People with small and medium cars run out of boot space on holidays and moves. They need an open cargo basket that sits on the two crossbars already on the roof. It carries bags and boxes, which the owner ties down. It must keep the wind off the front of the load.

It is sold by mail in one carton. One adult puts it together at home with nothing more than a small key from the box, fits it to the bars by hand, and takes it off again after the trip. It then stays outdoors in rain and winter salt for months. This is a low-priced product: cost matters more than looks, but it must not come loose or fail on the road. We expect to sell 20,000 a year.

| Need | Target or limit |
|---|---|
| Luggage, spread evenly | 90 kg; no permanent bend at 1.5 times this |
| Speed | 80 km/h into a 50 km/h head wind |
| Hold on the bars, loaded | 1 g in any level direction |
| Hand effort to fasten | 2.5 N m at most |
| Opening for luggage | at least 1,150 x 750 mm |
| Rim above the floor | at least 100 mm |
| Gaps in the floor, narrow way | 100 mm at most |
| Overall, without what grips the bars | 1,650 x 1,050 x 170 mm at most |
| Carton, inside | 1,050 x 700 x 400 mm |
| Mass, complete | 15 kg at most |
| Crossbars (given) | 25 to 90 mm wide, 20 to 40 mm high, 760 mm apart; each can be shifted 50 mm |
| Rating label, read from behind | flat place of 50 x 30 mm |
| Corrosion | 240 h salt spray, ISO 9227, no red rust on outer faces |

**Design reasoning**

**What the load does**

90 kg is 883 N, and I design for 890 N. At 1.5 times, the floor must stay elastic under about 1,335 N. Braking or cornering at 1 g, with the basket's own mass, asks for a little over 1,000 N of hold. The wind meets the nose at 130 km/h: 780 Pa on a nose sheet of 0.155 m² is 121 N, and I use 130 N.

**Tubes or sheet**

A 1 mm steel floor of only 1,150 x 750 mm weighs 6.8 kg, holds water and still needs stiffening. Fifteen U-shaped ribs of 12 x 1.2 mm tube, which are also the posts of the side walls, weigh 5.2 kg for a larger floor, and two lines of lengthwise runners add 0.9 kg. So it is a welded tube basket. The ribs stand 85 mm apart within a section; the widest gap wholly below the opening, between the middle and rear sections, is 81 mm.

Each side wall is a ladder: a 22 mm upper rail and a 20 mm lower one, 120 mm apart, both with 0.8 mm walls. The lower rail runs 160 mm further forward at the nose, so a sheet across both leans back at 37 degrees to send air over the load.

**Getting it into the carton**

Welded whole, it is 1,500 mm long. Two halves with a 40 mm plug come to 770 mm each. Even with the shortest opening allowed and this nose they come to about 698 mm, against 700, which leaves no room for packing. I choose three lengths; the longest piece, the front, is 638 mm.

Three full-width trays of 144 mm stack to 432 mm, over the 400 allowed, since trays of one width cannot nest. So I also split the middle lengthwise. Its two L-shaped halves lie inside the rear tray, and the stack comes to about 340 mm.

**Joints that an owner can make**

Loose inner sleeves would give the owner more pieces and play at both ends. Necking the rails themselves would be neat, but our shop has no swager. Instead I weld a cold-formed steel spigot into one rail of each pair. Its neck enters the next rail by 39.5 mm, with 0.7 mm of play bare and about 0.4 once coated. A tapered nose finds the hole, and the runners enter their couplers 10 mm later, so the owner doesn't have to aim everything at once. Five solid pins join the half ribs.

Eight ST4.8 x 13 screws lock the rails. They bite about one turn in the spigot's 1.6 mm wall. That is enough only because the overlap carries the bending and the screws just stop the sections pulling apart. The outer holes are 6.5 mm, so weld scatter doesn't block a screw. Side plates on the section ahead of each joint hook over the upper rail, pass under the lower one, and reach past the seam to guide the next section.

**Strength of the frame**

Each rib takes 59 N. Four ribs lie ahead of the front clamps, on average 170 mm away: 4 x 59 x 170 is 40 N m, or 10 N m per rail. With the 1.5 factor that is about 55 MPa in the upper rail and 68 in the lower, against 235 for S235. A 4 mm drain hole beside the front clamps can triple that locally, to 204 MPa, so thin rails still stay elastic.

The clamped ribs are the tight spot. The front bar takes 62% of the load, 137 N at each of its four seats. If all of it arrived through the side walls, 181 mm outboard, it would make 25 N m and 247 MPa at rest, already past yield. The runners tie the ribs together and bring load in nearer the middle. I estimate 153 MPa at 1.5 times the load, against 371 without that help. A frame calculation must show it before release, and a test confirm it; above 235 these ribs need a thicker wall.

**Gripping both basket and car**

Fixed feet would suit one car. I use four separate clamps that slide along the ribs. A moulded saddle sits on the bar with its hump between two ribs, a steel strap lies over those ribs, and an M8 U-bolt comes up round the bar through both. Two knobs pull it tight, 1.25 mm a turn, so one action grips ribs and bar.

A strap lying flat on the saddle would spend the pull on the plastic. Mine is a spring: its tips stand 5 mm above the saddle's ears, and I estimate that they sink 2.7 mm, so the ribs get the whole pull. At a nominal 1,000 N a leg, 21 mm outside the rib, its 28 x 3 mm section sees 500 MPa. At 2 mm thick it would see 1,125 MPa, above the roughly 900 that hardened C45 bears.

At 2 N m on a knob, with friction of 0.14 in the thread and 0.18 under the flange, the pull is 2,000 / (0.20 + 0.58 + 1.40) = 917 N. The last term is high because the strap's tilted end bears on the flange's edge. That is 8% short of my nominal 1,000 N. Eight legs, two rubbing faces and a friction of 0.15 still give 2,200 N.

The knobs are 39 mm across, so 2 N m is about 103 N at the rim. Each is moulded in PA6-GF30 round a serrated flange nut, whose steel flange, not the nylon, bears on the strap. A groove round the hexagon keeps the knob on. The teeth must be harder than the strap, so the nut is bought case-hardened and grooved; a plain stock nut won't do.

**Making 20,000 a year**

End rails, ribs and rear runners are bent on a CNC bender; straight tubes are cut off. Rib ends are notched to sit under the upper rail. Side and rear plates share a progressive die, so the rear plate has the same four slots, with a clear middle for the label. The deflector is one blank of 1 mm sheet, welded along both long edges; over the 200 mm between the rails 130 N bends it to about 25 MPa. Spigots are cold formed, saddles and knobs injection moulded, and U-bolts bent from threaded rod, then hardened, plated and baked.

Each section is welded in a fixture, gauged, phosphated and powder coated to 80 microns with nothing masked. The closed tubes need 4 mm holes to vent and drain. Six tube ends must line up at each lengthwise joint, so weld distortion is the main production risk, and a master frame checks every section.

**Order of assembly**

At the works: lower rail, ribs, runners, upper rail, then spigots, couplers and sheet pieces. The owner pushes the middle halves together, plugs in front and rear, drives eight screws, sets saddles and straps, pushes the U-bolts up and tightens each pair of knobs by turns, since one alone cocks the bolt.

**Check against the brief**

- Load: to be calculated and tested; estimated 153 MPa at 1.5 times, with the clamps' squeeze on the ribs on top of that.
- Wind: strength met by calculation, 25 MPa against the 140 that DC01 sheet bears at least; noise, and shelter for a load above the rim, to be tested.
- Hold: 2,200 N against 1,016 by calculation; to be tested.
- Hand effort: met, 2 N m.
- Opening: met, 1,295 x 866 mm.
- Rim: met, 117 mm above the runners.
- Floor gaps: met, 81 mm at most wholly below the opening and 89 mm under the wind sheet. The first cross tube there has 89 mm open ahead of it and 88 mm behind, of which the last 28 mm lie below the opening; 20 mm further back, it would leave 109 mm between itself and the lower front rail.
- Overall: met, 1,500 x 913 x 148 mm over plates and screw heads.
- Carton: met, with about 340 mm of stack.
- Mass: estimated 13.6 kg; to be weighed.
- Crossbars: met in size; the clamps sit 763 mm apart, and the legs reach through the tightened nuts on a 40 mm bar. Strength on oval bars isn't shown: I estimate 880 MPa in the U-bolt at 1,000 N a leg, against a yield of about 940, but if the legs give no restraint it is 63,500 / 50.27 = 1,263. That restraint must be worked out, or the rod thickened, before the test.
- Label: met, 56 x 34 mm clear.
- Corrosion: to be tested.
- Cost: not costed.
- Assembly: one no. 25 hexalobular key drives all eight screws; it isn't in the model yet, and one adult has to try the whole job.
- Staying tight and whole on the road: not shown; creep and heat in the saddles, loosening of nuts and screws, and fatigue at welds and holes need working out, then testing.

Some weak spots stay open. All 90 kg on the five middle ribs is 178 N each; 178 x 888 / 8 is 19.8 N m, or about 200 MPa in the tubes and 285 in their joint pins at rest, so the instructions must say to spread the load. The seams aren't sealed and, beyond their ends, the bores are only phosphated, so they will rust first unless sealant or wax is added. The unscrewed rib and runner joints may tick when the basket is empty. The knobs stand up to 9 mm above the runners, and on a 20 mm bar the bolt ends stand at least 8 mm above the knobs, so the instructions also ask for a thick mat or a folded blanket there under soft bags. The owner provides it; the box has none. The buyer has yet to agree to both instructions; otherwise the middle ribs and the bolt ends must change.

design.py (build123d, millimetres) builds the pieces and their assembly, and ends with product, the parts list, where each made piece names the folder of its shop programs. Its other words: bodies: what moves as one, the first standing still; joins: how the copies of a body hold; joints: a tree, each at 0 in the pose drawn; after: joints that move first; stops: copies that meet at the end of a range; followers: pushed along until they touch; order: each copy with the way it comes from, and how far; show: about six seconds of the product at work; stands: false if it is held, hung or bolted down; mounted: what a wall, door or bench holds; comes_out: pulls right out; carries: the load of its use; yearly: how many are made in a year; spec: the ratings, loads, sizes and flows of such a product.

FILE: design.py
"""Roof cargo basket: four welded tube sections that plug together, and four U-bolt clamps. The nose points to -x."""
from math import asin, atan2, cos, degrees, hypot, radians, sin, sqrt, tan

from build123d import *


# Rails
WIDTH, RAIL_RISE, CORNER_R = 910, 120, 60
UPPER_D, LOWER_D = 22, 20
WALL = 0.8
UPPER_NOSE, LOWER_NOSE, TAIL = -630, -790, 698  # centres of the front rails; outside of the rear rails
UPPER_Y, LOWER_Y = (WIDTH - UPPER_D) / 2, (WIDTH - LOWER_D) / 2
UPPER_TAIL, LOWER_TAIL = TAIL - UPPER_D / 2, TAIL - LOWER_D / 2

SCREW_X, SCREW_EDGE = 222, 18
FRONT_JOINT, REAR_JOINT = SCREW_EDGE - SCREW_X, SCREW_EDGE + SCREW_X
MIDDLE_L = REAR_JOINT - FRONT_JOINT
SCREW_D, SCREW_PITCH, SCREW_L, SCREW_POINT, SCREW_HEAD_D, SCREW_HEAD_H = 4.8, 1.6, 13, 4.5, 9.5, 3.7  # tapping screw ISO 14585 ST4.8
RECESS_D, RECESS_CORE, RECESS_DEPTH = 4.5, 3.2, 1.8  # ISO 10664 no. 25: an L-key reaches it between the rails
SCREW_HOLE, PILOT_D = 6.5, 3.7  # the screw floats in the outer tube and forms its thread in the spigot
NECK_L, COLLAR_L, STUB_L = 40, 3, 12  # a spigot's neck plugs in; its stub lies in its own tube, which is welded all round to its collar
PLAY, STUB_PLAY = 0.7, 0.1  # the powder on neck and bore leaves 0.4 of the play
SPIGOT_WALL, NOSE_L, NOSE_TAPER = 1.6, 6, 0.8  # the nose leads in, from this part of the neck's size
COLLAR_LEAD = 0.7  # a chamfer that takes the collar under the side plate's hook
SEAM, END_GAP = 0.5, 1  # room for the welded sections' scatter: before the rails' collars, and in the floor's joints
RAIL_START = SEAM + COLLAR_L
DRAIN_D, DRAIN_Y, DRAIN_EDGE = 4, 360, 90  # holes that vent and drain the ribs where they bend least, and the rails beside each joint

# Floor
RIB_D, RIB_R, RIB_PITCH, RIBS = 12, 40, 85, 5
RIB_WALL, RUNNER_WALL = 1.2, 1.5
FRONT_RIBS, MIDDLE_RIBS, REAR_RIBS = ([first + i * RIB_PITCH for i in range(RIBS)] for first in (-585, -170, 263))
RIB_DROP = RIB_R - sqrt((RIB_R + (RIB_D + LOWER_D) / 2) ** 2 - (RIB_R + LOWER_Y - UPPER_Y) ** 2)  # the bends lie on the lower rail
RIB_RISE = RAIL_RISE + RIB_DROP
NOTCH = 2  # so deep that the tube's whole rim meets the upper rail
RIB_TOP = RIB_RISE - UPPER_D / 2 + NOTCH
CORNER_TURN = asin((UPPER_NOSE + CORNER_R - FRONT_RIBS[0]) / CORNER_R)  # the first rib meets the upper rail in its corner
CORNER_Y = UPPER_Y - CORNER_R * (1 - cos(CORNER_TURN))
CORNER_NOTCH_D = 23  # room for the rail's curve
NOSE_BAR_X, NOSE_BAR_L = -685, 875
RUNNER_D, RUNNER_Y, RUNNER_R = 10, 147.5, 17.7  # the bend lies on the lower rear rail
SET_DOWN = 0.04
RUNNER_LIFT = (RIB_D + RUNNER_D) / 2 - SET_DOWN
RUNNER_NOSE = NOSE_BAR_X - 10  # the runners end under the deflector
COUPLER_D, COUPLER_L, COUPLER_GAP = 12, 60, 7
COUPLER_WALL, RUNNER_LEAD = 0.7, 1  # a chamfer leads each runner in, once the rails' longer necks guide the section
COUPLER_DROP = (COUPLER_D - RUNNER_D) / 2 - COUPLER_WALL  # a coupler lies on the runner that it is welded to
COUPLER_X = [ribs[0] - COUPLER_GAP - COUPLER_L / 2 for ribs in (MIDDLE_RIBS, REAR_RIBS)]  # where the runners meet
FRONT_RUNNER_L, MIDDLE_RUNNER_L = COUPLER_X[0] - RUNNER_NOSE - END_GAP, COUPLER_X[1] - COUPLER_X[0] - END_GAP
RUNNER_REACH = UPPER_TAIL - COUPLER_X[1]

# Sheet pieces
DEFLECTOR_W, DEFLECTOR_H, DEFLECTOR_R = 770, 204, 48
DEFLECTOR_T, PLATE_T = 1, 1.2
NOSE_SLANT = hypot(UPPER_NOSE - LOWER_NOSE, RAIL_RISE)
DEFLECTOR_LEAN = degrees(atan2(RAIL_RISE, UPPER_NOSE - LOWER_NOSE) + asin((UPPER_D - LOWER_D) / 2 / NOSE_SLANT))
PLATE_W, PLATE_H, PLATE_R, TAB_W, HOOK_ANGLE, LIP_ANGLE = 120, 116, 3, 75, 150, 90
PLATE_PLAY = 0.4  # room in hook and lip for the next section's coated rails
HOOK_R, LIP_R = UPPER_D / 2 + PLATE_PLAY, LOWER_D / 2 + PLATE_PLAY
SLOT_L, SLOT_W, SLOT_PITCH = 22, 8, (78, 42)

# Clamps, for crossbars 25 to 90 wide and 20 to 40 high; heights count from the ribs' centres.
CLAMP_X = [FRONT_RIBS[3] + RIB_PITCH / 2, REAR_RIBS[2] + RIB_PITCH / 2]
CLAMP_Y, CLAMP_L, CLAMP_W = 263, 150, 28
BOLT_D, BOLT_PITCH = 8, 1.25  # ISO metric M8
BOLT_SPAN, BOLT_R = 127, 10
BOLT_H, BOLT_DROP = 77, 53
BOLT_HOLE, THREAD_L, BOLT_CHAMFER = 9, 52, 1
STRAP_T, STRAP_R, STRAP_CROWN, DIP_X, DIP_ANGLE, DIP_R = 3, 6, 5, 11, 18, 12
STRAP_FLANK, STRAP_SEAT = 45, 2
STRAP_BENDS = [-STRAP_R, RIB_D / 2, STRAP_R, -DIP_R, STRAP_R, RIB_D / 2, -STRAP_R]  # inside radii; negative where the top is hollow
FOOT_X, FOOT_Z, FOOT_R, ARCH_Z, TIP_H = 46, -24, 20, -18, 3.5  # the saddle's underside
ARCH_R = (FOOT_X**2 + (ARCH_Z - FOOT_Z) ** 2) / (2 * (ARCH_Z - FOOT_Z))
SEAT_R, SHOULDER_R, SADDLE_GAP, SADDLE_PARTING = 5, 2, 0.5, -(RIB_D + TIP_H) / 2
BEAD_R, BEAD_SINK, BEADS, BEAD_SPREAD = 2, 0.5, 4, 22
SADDLE_WALL, POCKET_R, STRUT_X, STRUT_T, STRUT_LEAN, DRAFT = 4, 0.8, 27, 2.4, 12, 1
KNOB_D, KNOB_H, HEAD_H, DISC_D, DISC_RIM, BOSS_D, KNOB_HOLE = 39, 22, 8, 28, 0.5, 19, 11
LOBES, LOBE_R, LOBE_ANGLE, LOBE_BLEND, LOBE_FALL = 5, 4, 40, 3, 4
KNOB_WALL = 2.2
NUT_AF, NUT_H, NUT_HEX_H, NUT_TOP_D = 13, 8, 6.4, 12.4  # serrated flange nut DIN 6923 M8: it runs free, and locks once it bears
FLANGE_D, FLANGE_FACE_D, FLANGE_T, FLANGE_H = 17.9, 15.6, 1.2, 2.1  # the flange, not the nylon, bears on the strap
GROOVE_D, GROOVE_W, GROOVE_Z = 12, 1.5, 4.25  # round the hexagon: the nylon fills it and so keeps the knob on its nut
NUT_SINK = KNOB_H - HEAD_H + FLANGE_T

FLOOR_Z = BOLT_DROP + BOLT_D / 2
LOWER_Z, RUNNER_Z, NUT_Z = FLOOR_Z + RIB_DROP, FLOOR_Z + RUNNER_LIFT, FLOOR_Z + STRAP_SEAT
UPPER_Z = LOWER_Z + RAIL_RISE
SIDES, JOINTS = (1, -1), (FRONT_JOINT, REAR_JOINT)
CLAMPS = [(x, s * CLAMP_Y) for x in CLAMP_X for s in SIDES]
LEGS = [(x - s * BOLT_SPAN / 2, y) for x, y in CLAMPS for s in SIDES]
UP, DOWN, FORE, AFT = (0, 0, 1), (0, 0, -1), (-1, 0, 0), (1, 0, 0)

# Centre lines of the bent pieces, and notches as (centre, direction, diameter)
RIB_PATH = [(0, UPPER_Y, RIB_TOP), (0, UPPER_Y, 0), (0, -UPPER_Y, 0), (0, -UPPER_Y, RIB_TOP)]
HALF_RIB_PATH = RIB_PATH[:2] + [(0, (COLLAR_L + END_GAP) / 2, 0)]
RUNNER_PATH = [(0, 0, 0), (RUNNER_REACH, 0, 0), (RUNNER_REACH, 0, RIB_TOP - RUNNER_LIFT)]
BOLT_PATH = [(-BOLT_SPAN / 2, 0, BOLT_H), (-BOLT_SPAN / 2, 0, 0), (BOLT_SPAN / 2, 0, 0), (BOLT_SPAN / 2, 0, BOLT_H)]
RIB_NOTCHES = [((0, s * UPPER_Y, RIB_RISE), AFT, UPPER_D) for s in SIDES]
CORNER_NOTCHES = [((0, s * CORNER_Y, RIB_RISE + (CORNER_NOTCH_D - UPPER_D) / 2), (1, s * tan(CORNER_TURN), 0), CORNER_NOTCH_D) for s in SIDES]
NOSE_BAR_NOTCHES = [((0, s * LOWER_Y, RIB_DROP), AFT, LOWER_D) for s in SIDES]
RUNNER_NOTCHES = [((RUNNER_REACH, 0, RIB_RISE - RUNNER_LIFT), (0, 1, 0), UPPER_D)]

# Holes through one wall, as (point on the centre line, direction, diameter)
DRAINS = [((0, s * DRAIN_Y, 0), DOWN, DRAIN_D) for s in SIDES]
MIDDLE_DRAINS = [((x, 0, 0), DOWN, DRAIN_D) for x in (DRAIN_EDGE, MIDDLE_L - DRAIN_EDGE)]
MIDDLE_HOLES = [((MIDDLE_L - SCREW_EDGE, 0, 0), UP, SCREW_HOLE)]
SPIGOT_HOLES = [((-SCREW_EDGE - SEAM, 0, 0), UP, PILOT_D)]


def front_path(y, nose):
    return [(0, -y, 0), (nose - FRONT_JOINT, -y, 0), (nose - FRONT_JOINT, y, 0), (0, y, 0)]


def rear_path(y, tail):
    return [(RAIL_START, -y, 0), (tail - REAR_JOINT, -y, 0), (tail - REAR_JOINT, y, 0), (RAIL_START, y, 0)]


def screw_holes(y):
    return [((-SCREW_EDGE, s * y, 0), UP, SCREW_HOLE) for s in SIDES]


def rail_drains(x, y):
    return [((x, s * y, 0), DOWN, DRAIN_D) for s in SIDES]


def tube(path, d, wall=0, radius=0, holes=(), notches=()):
    """A tube, or a rod, bent at the corners of its path, then drilled and notched."""
    with BuildPart() as piece:
        with BuildLine() as centre:
            FilletPolyline(*path, radius=radius) if radius else Line(*path)
        with BuildSketch(Plane(centre.line @ 0, z_dir=centre.line % 0)):
            Circle(d / 2)
            if wall:
                Circle(d / 2 - wall, mode=Mode.SUBTRACT)
        sweep()
        for cuts, both in ((holes, False), (notches, True)):
            for at, way, size in cuts:
                with BuildSketch(Plane(at, z_dir=way)):
                    Circle(size / 2)
                extrude(amount=d, both=both, mode=Mode.SUBTRACT)
    return piece.part


def spigot_outline(d, wall):
    """For a tube of this size, as (x, radius): nose, neck, collar and stub."""
    neck, stub = ((d - 2 * wall - play) / 2 for play in (PLAY, STUB_PLAY))
    return [(-NECK_L, NOSE_TAPER * neck), (NOSE_L - NECK_L, neck), (0, neck), (0, d / 2 - COLLAR_LEAD), (COLLAR_LEAD, d / 2),
            (COLLAR_L, d / 2), (COLLAR_L, stub), (COLLAR_L + STUB_L, stub)]


def spigot_bore(d):
    """From the stub's end to the hole in the nose."""
    (tip, nose), (root, neck) = spigot_outline(d, WALL)[:2]
    return [(COLLAR_L + STUB_L, neck - SPIGOT_WALL), (root, neck - SPIGOT_WALL), (tip + SPIGOT_WALL, nose - SPIGOT_WALL), (tip, nose - SPIGOT_WALL)]


def spigot(outline, bore, holes=()):
    with BuildPart() as piece:
        with BuildSketch():
            Polygon(*outline, *bore, align=None)
        revolve(axis=Axis.X)
        for at, way, size in holes:
            with BuildSketch(Plane(at, z_dir=way)):
                Circle(size / 2)
            extrude(amount=UPPER_D, mode=Mode.SUBTRACT)
    return piece.part


def runner(length):
    with BuildPart() as piece:
        add(tube([(0, 0), (length, 0)], RUNNER_D, RUNNER_WALL))
        chamfer([end.outer_wire().edge() for end in piece.faces().filter_by(Plane.YZ)], RUNNER_LEAD)
    return piece.part


def make_upper_front_rail():
    return tube(front_path(UPPER_Y, UPPER_NOSE), UPPER_D, WALL, CORNER_R, rail_drains(-DRAIN_EDGE, UPPER_Y) + screw_holes(UPPER_Y))


def make_lower_front_rail():
    return tube(front_path(LOWER_Y, LOWER_NOSE), LOWER_D, WALL, CORNER_R, rail_drains(-DRAIN_EDGE, LOWER_Y) + screw_holes(LOWER_Y))


def make_upper_middle_rail():
    return tube([(RAIL_START, 0), (MIDDLE_L, 0)], UPPER_D, WALL, holes=MIDDLE_DRAINS + MIDDLE_HOLES)


def make_lower_middle_rail():
    return tube([(RAIL_START, 0), (MIDDLE_L, 0)], LOWER_D, WALL, holes=MIDDLE_DRAINS + MIDDLE_HOLES)


def make_upper_rear_rail():
    return tube(rear_path(UPPER_Y, UPPER_TAIL), UPPER_D, WALL, CORNER_R, rail_drains(DRAIN_EDGE, UPPER_Y))


def make_lower_rear_rail():
    return tube(rear_path(LOWER_Y, LOWER_TAIL), LOWER_D, WALL, CORNER_R, rail_drains(DRAIN_EDGE, LOWER_Y))


def make_upper_spigot():
    return spigot(spigot_outline(UPPER_D, WALL), spigot_bore(UPPER_D), SPIGOT_HOLES)


def make_lower_spigot():
    return spigot(spigot_outline(LOWER_D, WALL), spigot_bore(LOWER_D), SPIGOT_HOLES)


def make_rib_spigot():
    return spigot(spigot_outline(RIB_D, RIB_WALL), [(COLLAR_L + STUB_L, 0), (-NECK_L, 0)])


def make_rib():
    return tube(RIB_PATH, RIB_D, RIB_WALL, RIB_R, DRAINS, RIB_NOTCHES)


def make_corner_rib():
    return tube(RIB_PATH, RIB_D, RIB_WALL, RIB_R, DRAINS, CORNER_NOTCHES)


def make_half_rib():
    return tube(HALF_RIB_PATH, RIB_D, RIB_WALL, RIB_R, DRAINS[:1], RIB_NOTCHES[:1])


def make_nose_bar():
    return tube([(0, -NOSE_BAR_L / 2), (0, NOSE_BAR_L / 2)], RIB_D, RIB_WALL, holes=DRAINS, notches=NOSE_BAR_NOTCHES)


def make_front_runner():
    return runner(FRONT_RUNNER_L)


def make_middle_runner():
    return runner(MIDDLE_RUNNER_L)


def make_rear_runner():
    return tube(RUNNER_PATH, RUNNER_D, RUNNER_WALL, RUNNER_R, notches=RUNNER_NOTCHES)


def make_coupler():
    return tube([(-COUPLER_L / 2, 0), (COUPLER_L / 2, 0)], COUPLER_D, COUPLER_WALL)


def make_deflector():
    with BuildPart() as deflector:
        with BuildSketch():
            RectangleRounded(DEFLECTOR_H, DEFLECTOR_W, DEFLECTOR_R)
        extrude(amount=DEFLECTOR_T)
    return deflector.part


def make_rear_plate():
    """Lies on z = 0 with its inner face; a hook wraps the upper rail, and a lip goes under the lower one."""
    with BuildPart() as plate:
        with BuildSketch() as flat:
            RectangleRounded(PLATE_W, PLATE_H, PLATE_R)
            Rectangle(TAB_W, RAIL_RISE)
            fillet(corners(flat, (TAB_W / 2, PLATE_H / 2), (TAB_W / 2, -PLATE_H / 2)), PLATE_T)
            with GridLocations(*SLOT_PITCH, 2, 2):
                SlotOverall(SLOT_L, SLOT_W, mode=Mode.SUBTRACT)
        extrude(amount=PLATE_T)
        for side, r, angle in ((1, HOOK_R, HOOK_ANGLE), (-1, LIP_R, LIP_ANGLE)):
            root = plate.faces().filter_by(Plane.XZ).sort_by_distance((0, side * RAIL_RISE / 2, 0))[0]
            revolve(root, Axis((0, side * RAIL_RISE / 2, -r), (-side, 0, 0)), angle)
    return plate.part


def make_side_plate():
    with BuildPart() as plate:
        add(make_rear_plate())
        with BuildSketch(Plane((0, RAIL_RISE / 2, -HOOK_R), z_dir=(0, 1, 0))):
            Circle(SCREW_HOLE / 2)
        extrude(amount=UPPER_D, mode=Mode.SUBTRACT)
    return plate.part


def mirrored(half):
    """Points from x = 0 outward, completed to the left."""
    return [(-x, z) for x, z in half[:0:-1]] + half


def corners(sketch, *points):
    """The sketch's vertices at these points and at their mirror images."""
    return [v for v in sketch.vertices() for x, y in points if hypot(abs(v.X) - x, v.Y - y) < 0.01]


def strap_line(lift):
    """Corners of the line that runs `lift` above the strap's underside, from the dip to the end; it wraps the rib."""
    crown, flank, dip = map(radians, (STRAP_CROWN, STRAP_FLANK, DIP_ANGLE))
    reach = (RIB_D / 2 + lift) / cos((flank - crown) / 2)
    x, z = RIB_PITCH / 2 + reach * sin((flank + crown) / 2), reach * cos((flank + crown) / 2)
    peak_x = DIP_X - lift * sin((dip - crown) / 2) / cos((dip + crown) / 2)
    peak_z, end_z = z + (x - peak_x) * tan(crown), STRAP_SEAT - STRAP_T + lift
    return [(0, peak_z - peak_x * tan(dip)), (peak_x, peak_z), (x, z), (x + (z - end_z) / tan(flank), end_z), (CLAMP_L / 2, end_z)]


def make_strap():
    """A hardened spring: its tips stand 5 above the saddle's ears and sink 2.7 at hand tight, so the whole pull of the legs grips the ribs."""
    under, top = strap_line(0), strap_line(STRAP_T)
    with BuildPart() as strap:
        with BuildSketch(Plane.XZ) as side:
            Polygon(*mirrored(under), *mirrored(top)[::-1], align=None)
            for r, low, high in zip(STRAP_BENDS[3:], under, top):
                inner, outer = (low, high) if r > 0 else (high, low)
                fillet(corners(side, inner), abs(r))
                fillet(corners(side, outer), abs(r) + STRAP_T)
        extrude(amount=CLAMP_W / 2, both=True)
        fillet(strap.edges().filter_by(Axis.Z), STRAP_R)
        with GridLocations(BOLT_SPAN, 0, 2, 1):
            Hole(BOLT_HOLE / 2)
    return strap.part


def saddle_outline():
    """Side view: a hump between the ribs, an ear under each, and an arch for the car's crossbar."""
    dip, peak = strap_line(-SADDLE_GAP)[:2]
    seat = ((RIB_PITCH - RIB_D) / 2 - SADDLE_GAP, -RIB_D / 2)
    shoulder = (seat[0] - SADDLE_GAP, peak[1] - (seat[0] - SADDLE_GAP - peak[0]) * tan(radians(STRAP_CROWN)))
    tip, foot = (CLAMP_L / 2, seat[1] - TIP_H), (FOOT_X, FOOT_Z)
    with BuildSketch() as outline:
        with BuildLine():
            Polyline(*mirrored([dip, peak, shoulder, seat, (tip[0], seat[1]), tip]))
            ThreePointArc(*mirrored([(0, ARCH_Z), foot]))
            mirror(TangentArc(foot, tip, tangent=(1, 0)), Plane.YZ)
        make_face()
        for corner, radius in ((dip, DIP_R + STRAP_T), (shoulder, SHOULDER_R), (seat, SEAT_R), (foot, FOOT_R)):
            fillet(corners(outline, corner), radius)
    return outline.sketch


def saddle_body():
    """The saddle before its pockets: beads grip the crossbar, and open slots take the U-bolt."""
    with BuildPart() as body:
        with BuildSketch(Plane.XZ):
            add(saddle_outline())
            with Locations((0, ARCH_Z - ARCH_R)):
                with PolarLocations(ARCH_R + BEAD_SINK, BEADS, 90 - BEAD_SPREAD / 2, BEAD_SPREAD, endpoint=True):
                    Circle(BEAD_R)
        extrude(amount=CLAMP_W / 2, both=True)
        with BuildSketch(Plane.XY.offset(SADDLE_PARTING)):
            with GridLocations(CLAMP_L, 0, 2, 1):
                SlotCenterToCenter(CLAMP_L - BOLT_SPAN, BOLT_HOLE)
        extrude(amount=-FOOT_Z, both=True, taper=-DRAFT, mode=Mode.SUBTRACT)
    return body.part


def make_saddle():
    """Four pockets at each side leave even walls, three struts and a middle web under the ribs; the hollow ears only guide the legs."""
    with BuildPart() as saddle:
        add(saddle_body())
        with BuildSketch(Plane.XZ.offset(CLAMP_W / 2)):
            add(saddle_outline())
            offset(amount=-SADDLE_WALL - POCKET_R)
            with Locations(*[Location((s * STRUT_X, 0), s * STRUT_LEAN) for s in (-1, 0, 1)]):
                Rectangle(STRUT_T + 2 * POCKET_R, CLAMP_L, mode=Mode.SUBTRACT)
            offset(amount=POCKET_R)
        pockets = extrude(amount=(SADDLE_WALL - CLAMP_W) / 2, taper=DRAFT, mode=Mode.SUBTRACT)
        mirror(pockets, Plane.XZ, mode=Mode.SUBTRACT)
    return saddle.part


def make_u_bolt():
    with BuildPart() as bolt:
        add(tube(BOLT_PATH, BOLT_D, radius=BOLT_R))
        chamfer(bolt.edges().group_by(Axis.Z)[-1], BOLT_CHAMFER)
    return bolt.part


def knob_head(inset=0):
    """A flat disc with five lobes that fall away from it; `inset` gives the hollow under it."""
    flank, top = radians(LOBE_ANGLE / 2), HEAD_H - inset
    apex = KNOB_D / 2 - LOBE_R + (LOBE_R - inset) / sin(flank)
    with BuildPart() as head:
        with BuildSketch() as star:
            Circle(DISC_D / 2 - inset)
            with PolarLocations(0, LOBES):
                Polygon((apex, 0), *[(BOSS_D / 2, s * (apex - BOSS_D / 2) * tan(flank)) for s in SIDES], align=None)
            fillet(star.vertices().sort_by_distance((0, 0))[:2 * LOBES], LOBE_BLEND + inset)
            fillet(star.vertices().sort_by_distance((0, 0))[-LOBES:], LOBE_R - inset)
        extrude(amount=HEAD_H)
        draft(head.faces().filter_by(Plane.XY, reverse=True), Plane.XY, DRAFT)
        with BuildSketch(Plane.XZ):
            Polygon((0, 0), (KNOB_D / 2, 0), (KNOB_D / 2, top - LOBE_FALL), (DISC_D / 2 - DISC_RIM, top), (0, top), align=None)
        revolve(mode=Mode.INTERSECT)
    return head.part


def knob_hole():
    """The room above the nut, which the U-bolt's leg passes through."""
    with BuildPart() as hole:
        with BuildSketch(Plane.XY.offset(HEAD_H)):
            Circle(KNOB_HOLE / 2)
        extrude(amount=NUT_H - NUT_SINK - HEAD_H, taper=DRAFT)
    return hole.part

def make_knob():
    """The head's underside lies on z = 0. It is moulded round the nut's hexagon and into its groove, down to the flange's rim."""
    with BuildPart() as knob:
        add(knob_head())
        add(knob_head(KNOB_WALL), mode=Mode.SUBTRACT)
        with BuildSketch(Plane.XY.offset(HEAD_H - KNOB_H)):
            Circle(BOSS_D / 2)
        extrude(amount=KNOB_H - KNOB_WALL, taper=-DRAFT)
        add([knob_hole(), Pos(Z=-NUT_SINK) * make_nut()], mode=Mode.SUBTRACT)
        Hole(BOLT_D / 2)
    return knob.part

def make_nut():
    # The teeth under the flange, case-hardened to bite the hard strap, are left out
    bore, face, rim = BOLT_D / 2, NUT_AF / 2, FLANGE_D / 2
    with BuildPart() as nut:
        with BuildSketch():
            RegularPolygon(face, 6, major_radius=False)
        extrude(amount=NUT_H)
        with BuildSketch(Plane.XZ):
            Polygon((bore, 0), (rim, 0), (rim, NUT_HEX_H), (NUT_TOP_D / 2, NUT_H), (bore, NUT_H), align=None)
            with Locations((rim, GROOVE_Z)):
                Rectangle(FLANGE_D - GROOVE_D, GROOVE_W, mode=Mode.SUBTRACT)
        revolve(mode=Mode.INTERSECT)
        with BuildSketch(Plane.XZ):
            Polygon((bore, 0), (FLANGE_FACE_D / 2, 0), (rim, FLANGE_T / 3), (rim, FLANGE_T), (NUT_TOP_D / 2, FLANGE_H), (bore, FLANGE_H), align=None)
        revolve()
    return nut.part


def make_screw():
    with BuildPart() as screw:
        with BuildSketch(Plane.XZ) as half:
            Polygon((0, -SCREW_L), (SCREW_D / 2, SCREW_POINT - SCREW_L), (SCREW_D / 2, 0), (SCREW_HEAD_D / 2, 0),
                    (SCREW_HEAD_D / 2, SCREW_HEAD_H), (0, SCREW_HEAD_H), align=None)
            fillet(corners(half, (SCREW_HEAD_D / 2, SCREW_HEAD_H)), SCREW_HEAD_H / 2)
        revolve()
        with BuildSketch(Plane.XY.offset(SCREW_HEAD_H)):
            Circle(RECESS_D / 2)
            with PolarLocations(RECESS_CORE / 2 + RECESS_D / 5, 6):
                Circle(RECESS_D / 5, mode=Mode.SUBTRACT)
        extrude(amount=-RECESS_DEPTH, mode=Mode.SUBTRACT)
    return screw.part


if __name__ == "__main__":
    upper_middle, lower_middle = make_upper_middle_rail(), make_lower_middle_rail()
    upper_spigot, lower_spigot, rib_spigot, coupler = make_upper_spigot(), make_lower_spigot(), make_rib_spigot(), make_coupler()
    rib, half_rib, side_plate, screw = make_rib(), make_half_rib(), make_side_plate(), make_screw()
    front_runner, middle_runner, rear_runner = make_front_runner(), make_middle_runner(), make_rear_runner()
    saddle, strap, u_bolt, knob, nut = make_saddle(), make_strap(), make_u_bolt(), make_knob(), make_nut()
    hung = Rot(X=90 + degrees(PLATE_PLAY / RAIL_RISE)) * Pos(0, -RAIL_RISE / 2 - PLATE_PLAY, HOOK_R)  # a plate lies on the upper rail and against the lower
    assembly = Compound(children=[
        Pos(FRONT_JOINT, 0, UPPER_Z) * make_upper_front_rail(),  # Upper front rail-1
        Pos(FRONT_JOINT, 0, LOWER_Z) * make_lower_front_rail(),  # Lower front rail-1
        *[Pos(FRONT_JOINT, s * UPPER_Y, UPPER_Z) * upper_middle for s in SIDES],  # Upper middle rail
        *[Pos(FRONT_JOINT, s * LOWER_Y, LOWER_Z) * lower_middle for s in SIDES],  # Lower middle rail
        Pos(REAR_JOINT, 0, UPPER_Z) * make_upper_rear_rail(),  # Upper rear rail-1
        Pos(REAR_JOINT, 0, LOWER_Z) * make_lower_rear_rail(),  # Lower rear rail-1
        *[Pos(x + SEAM, s * UPPER_Y, UPPER_Z) * upper_spigot for x in JOINTS for s in SIDES],  # Upper spigot
        *[Pos(x + SEAM, s * LOWER_Y, LOWER_Z) * lower_spigot for x in JOINTS for s in SIDES],  # Lower spigot
        Pos(NOSE_BAR_X, 0, FLOOR_Z) * make_nose_bar(),  # Nose bar-1
        Pos(FRONT_RIBS[0], 0, FLOOR_Z) * make_corner_rib(),  # Corner rib-1
        *[Pos(x, 0, FLOOR_Z) * rib for x in FRONT_RIBS[1:] + REAR_RIBS],  # Rib
        *[Pos(x, 0, FLOOR_Z) * Rot(Z=turn) * half_rib for turn in (0, 180) for x in MIDDLE_RIBS],  # Half rib
        *[Pos(x, (END_GAP - COLLAR_L) / 2, FLOOR_Z) * Rot(Z=90) * rib_spigot for x in MIDDLE_RIBS],  # Rib spigot
        *[Pos(RUNNER_NOSE, s * RUNNER_Y, RUNNER_Z) * front_runner for s in SIDES],  # Front runner
        *[Pos(COUPLER_X[0], s * RUNNER_Y, RUNNER_Z) * middle_runner for s in SIDES],  # Middle runner
        *[Pos(COUPLER_X[1], s * RUNNER_Y, RUNNER_Z) * rear_runner for s in SIDES],  # Rear runner
        *[Pos(x, s * RUNNER_Y, RUNNER_Z - COUPLER_DROP) * coupler for x in COUPLER_X for s in SIDES],  # Coupler
        Pos(LOWER_NOSE, 0, LOWER_Z) * Rot(Y=-DEFLECTOR_LEAN) * Pos(NOSE_SLANT / 2, 0, LOWER_D / 2) * make_deflector(),  # Deflector-1
        Pos(UPPER_TAIL, 0, UPPER_Z) * Rot(Z=90) * hung * make_rear_plate(),  # Rear plate-1
        *[Pos(x - SCREW_EDGE, s * UPPER_Y, UPPER_Z) * Rot(Z=90 + 90 * s) * hung * side_plate for x in JOINTS for s in SIDES],  # Side plate
        *[Pos(x - SCREW_EDGE, s * UPPER_Y, UPPER_Z + UPPER_D / 2 + PLATE_T) * screw for x in JOINTS for s in SIDES],  # Screw
        *[Pos(x - SCREW_EDGE, s * LOWER_Y, LOWER_Z + LOWER_D / 2) * screw for x in JOINTS for s in SIDES],  # Screw
        *[Pos(x, y, FLOOR_Z) * saddle for x, y in CLAMPS],  # Saddle
        *[Pos(x, y, FLOOR_Z) * strap for x, y in CLAMPS],  # Strap
        *[Pos(x, y, FLOOR_Z - BOLT_DROP) * u_bolt for x, y in CLAMPS],  # U-bolt
        *[Pos(x, y, NUT_Z) * nut for x, y in LEGS],  # Lock nut
        *[Pos(x, y, NUT_Z + NUT_SINK) * knob for x, y in LEGS],  # Knob
    ])


def copies(name, *numbers):
    return [f"{name}-{n}" for n in numbers]


def made(material, finish, *names):
    return {n: {"folder": n.lower().replace(" ", "_"), "material": material, "finish": finish} for n in names}


def put(names, way=UP, travel=150):
    return {"put": names, "from": way, "travel": travel}


def hooked(name, at, axis):
    """A plate is hung on the upper rail and swung in, to be welded."""
    return {**put([name]), "turn": {"at": at, "axis": axis, "angle": 30}}


def side_plate_on(n):
    side = SIDES[(n - 1) % 2]
    return hooked(f"Side plate-{n}", [0, side * UPPER_Y, UPPER_Z], [side, 0, 0])


def welds(these, those):
    return [[a, b, "weld"] for a in these for b in those]


PAINT = "#e4e4e8 paint"
TURN = 360 / BOLT_PITCH  # clockwise degrees of the knobs that draw a U-bolt up by 1
BOLT_RISE, KNOB_OFF = 24.2, BOLT_H - BOLT_DROP - STRAP_SEAT  # until the U-bolt meets the saddle; until a nut leaves its leg
KNOB_RANGE = [-KNOB_OFF * TURN, BOLT_RISE * TURN]
front_ribs, rear_ribs = ["Corner rib-1"] + copies("Rib", *range(1, RIBS)), copies("Rib", *range(RIBS, 2 * RIBS))
half_ribs = {n: copies("Half rib", *range(n * RIBS - RIBS + 1, n * RIBS + 1)) for n in (1, 2)}
rib_spigots = copies("Rib spigot", *range(1, RIBS + 1))
front_rails, rear_rails = ["Upper front rail-1", "Lower front rail-1"], ["Upper rear rail-1", "Lower rear rail-1"]
clamps, legs = range(1, len(CLAMPS) + 1), range(1, len(LEGS) + 1)
clamped_ribs = {1: front_ribs[3:], 2: front_ribs[3:], 3: rear_ribs[2:4], 4: rear_ribs[2:4]}

product = {
    "name": "Roof cargo basket",
    "yearly": 20000,
    "pieces": {
        **made("mild steel S235", PAINT, *[f"{level} {what}" for level in ("Upper", "Lower") for what in ("front rail", "middle rail", "rear rail")]),
        **made("mild steel S235", PAINT, "Nose bar", "Corner rib", "Rib", "Half rib", "Front runner", "Middle runner", "Rear runner", "Coupler"),
        **made("cold-heading steel C10C", PAINT, "Upper spigot", "Lower spigot", "Rib spigot"),
        **made("steel DC01", PAINT, "Deflector", "Rear plate", "Side plate"),
        **made("steel C45", "zinc steel", "Strap"),
        **made("PA6-GF30", "black plastic", "Saddle"),
        **made("PA6-GF30", "light grey plastic", "Knob"),
        "U-bolt": {"folder": "u_bolt", "material": "bolt steel 23MnB4", "finish": "zinc steel", "threads": [
            {"male": True, "d": BOLT_D, "pitch": BOLT_PITCH, "from": [s * BOLT_SPAN / 2, 0, BOLT_H], "to": [s * BOLT_SPAN / 2, 0, BOLT_H - THREAD_L]} for s in SIDES]},
        "Screw": {"bought": f"tapping screw ISO 14585 ST{SCREW_D}x{SCREW_L}-C, hexalobular pan head", "material": "steel", "finish": "black zinc steel", "grams": 2.5,
                  "threads": [{"male": True, "d": SCREW_D, "pitch": -SCREW_PITCH, "from": [0, 0, 0], "to": [0, 0, -SCREW_L]}]},
        "Lock nut": {"bought": "serrated flange nut DIN 6923 M8, case-hardened, grooved for moulding in", "material": "steel", "finish": "zinc steel", "grams": 7,
                     "threads": [{"male": False, "d": BOLT_D, "pitch": BOLT_PITCH, "from": [0, 0, 0], "to": [0, 0, NUT_H]}]},
    },
    "bodies": {"basket": [], **{f"bolt {n}": [f"U-bolt-{n}"] for n in clamps}, **{f"knob {n}": [f"Knob-{n}", f"Lock nut-{n}"] for n in legs}},
    "joins": [
        # TIG fillets, and stitch welds behind the deflector and each plate; the beads are left out
        *welds(front_ribs + ["Deflector-1"] + copies("Side plate", 1, 2), front_rails), *welds(["Nose bar-1"], front_rails[1:]),
        *welds(copies("Front runner", 1, 2), front_ribs + ["Nose bar-1"]),
        *welds(rear_ribs + ["Rear plate-1"] + copies("Rear runner", 1, 2), rear_rails), *welds(copies("Rear runner", 1, 2), rear_ribs),
        *[w for n in (1, 2) for w in welds(half_ribs[n], [f"Upper middle rail-{n}", f"Lower middle rail-{n}", f"Middle runner-{n}"])],
        *[[a, b, "weld"] for a, b in zip(copies("Coupler", 1, 2, 3, 4), copies("Middle runner", 1, 2) + copies("Rear runner", 1, 2))],
        *[w for n in (1, 2) for w in welds([f"Side plate-{n + 2}"], [f"Upper middle rail-{n}", f"Lower middle rail-{n}"])],
        # TIG all round the collars, dressed flush
        *[[f"{level} spigot-{n}", f"{level} middle rail-{n}", "weld"] for level in ("Upper", "Lower") for n in (1, 2)],
        *[[f"{level} spigot-{n}", f"{level} rear rail-1", "weld"] for level in ("Upper", "Lower") for n in (3, 4)],
        *[[a, b, "weld"] for a, b in zip(rib_spigots, half_ribs[1])],
        *[[f"Knob-{n}", f"Lock nut-{n}", "overmould"] for n in legs],
        *[[rib_copy, f"Saddle-{n}", "rests"] for n in clamps for rib_copy in clamped_ribs[n]],
    ],
    "joints": [
        *[{"name": f"bolt {n}", "type": "slide", "on": "basket", "moves": f"bolt {n}", "at": [x, y, FLOOR_Z], "axis": UP, "range": [-KNOB_OFF, BOLT_RISE]}
          for n, (x, y) in zip(clamps, CLAMPS)],
        # A clamp's first knob draws the U-bolt up, and lets it down once the second is slack; the second is run down after it
        *[{"name": f"knob {n}", "type": "screw", "on": f"bolt {c}", "moves": f"knob {n}", "at": [*LEGS[n - 1], NUT_Z], "axis": DOWN, "pitch": BOLT_PITCH,
           "range": KNOB_RANGE, "after": {f"knob {other}": at}, "comes_out": True}
          for c in clamps for n, other, at in zip((2 * c - 1, 2 * c), (2 * c, 2 * c - 1), KNOB_RANGE)],
    ],
    "stops": [{"joint": f"bolt {n}", "at": BOLT_RISE, "between": [f"U-bolt-{n}", f"Saddle-{n}"]} for n in clamps],
    "followers": [{"joint": f"bolt {n}", "between": [f"Lock nut-{2 * n - 1}", f"Strap-{n}"], "toward": -1} for n in clamps],
    "order": [
        # At the factory
        {"group": "front", "steps": [
            put(front_rails[1:]), put(["Nose bar-1"], AFT, 500), put(front_ribs), put(copies("Front runner", 1, 2)), put(front_rails[:1]), put(["Deflector-1"]),
            side_plate_on(1), side_plate_on(2)]},
        *[{"group": f"middle {n}", "steps": [
            put([f"Lower middle rail-{n}"]), put(half_ribs[n]), put([f"Middle runner-{n}"]), put([f"Upper middle rail-{n}"]),
            put([f"Upper spigot-{n}", f"Lower spigot-{n}", f"Coupler-{n}"], FORE, 60), side_plate_on(n + 2), *more]}
          for n, more in ((1, [put(rib_spigots, (0, -1, 0), 60)]), (2, []))],
        {"group": "rear", "steps": [
            put(rear_rails[1:]), put(rear_ribs), put(copies("Rear runner", 1, 2)), put(rear_rails[:1]), hooked("Rear plate-1", [UPPER_TAIL, 0, UPPER_Z], [0, -1, 0]),
            put(copies("Upper spigot", 3, 4) + copies("Lower spigot", 3, 4) + copies("Coupler", 3, 4), FORE, 60)]},
        *[{"group": f"knob {n}", "steps": [put([f"Lock nut-{n}"]), put([f"Knob-{n}"], travel=30)]} for n in legs],
        # By the owner
        put(["@middle 1"]), put(["@middle 2"], (0, -1, 0), 60), put(["@front"], FORE, 60), put(["@rear"], AFT, 60),
        put(copies("Screw", *range(1, 9)), travel=20),
        put(copies("Saddle", *clamps), DOWN, 40), put(copies("Strap", *clamps), travel=40), put(copies("U-bolt", *clamps), DOWN, 80),
        *[put([f"@knob {n}"], travel=30) for n in legs],
    ],
    "show": [{"move": {f"knob {n}": mm * TURN for n in legs}, "seconds": t} for mm, t in ((-10, 1.5), (15, 3), (0, 2))],
    "carries": [{"on": front_ribs + half_ribs[1] + half_ribs[2] + rear_ribs, "newtons": 890}],
    "stands": False,
    "mounted": copies("Saddle", *clamps),  # the car's crossbars hold the saddles and the U-bolts alike
    "spec": {"size": [TAIL - LOWER_NOSE + LOWER_D / 2, WIDTH, None], "mates": [["U-bolt-1", "M8"]],
             "work": [{"drive": "knob 1", "by": "hand", "out": "bolt 1", "travel": 20, "newtons": 1000}],
             "loads": [{"on": "Deflector-1", "newtons": 130, "way": [0.6, 0, -0.8]}]},  # the rated 80 km/h into a head wind of 50
}
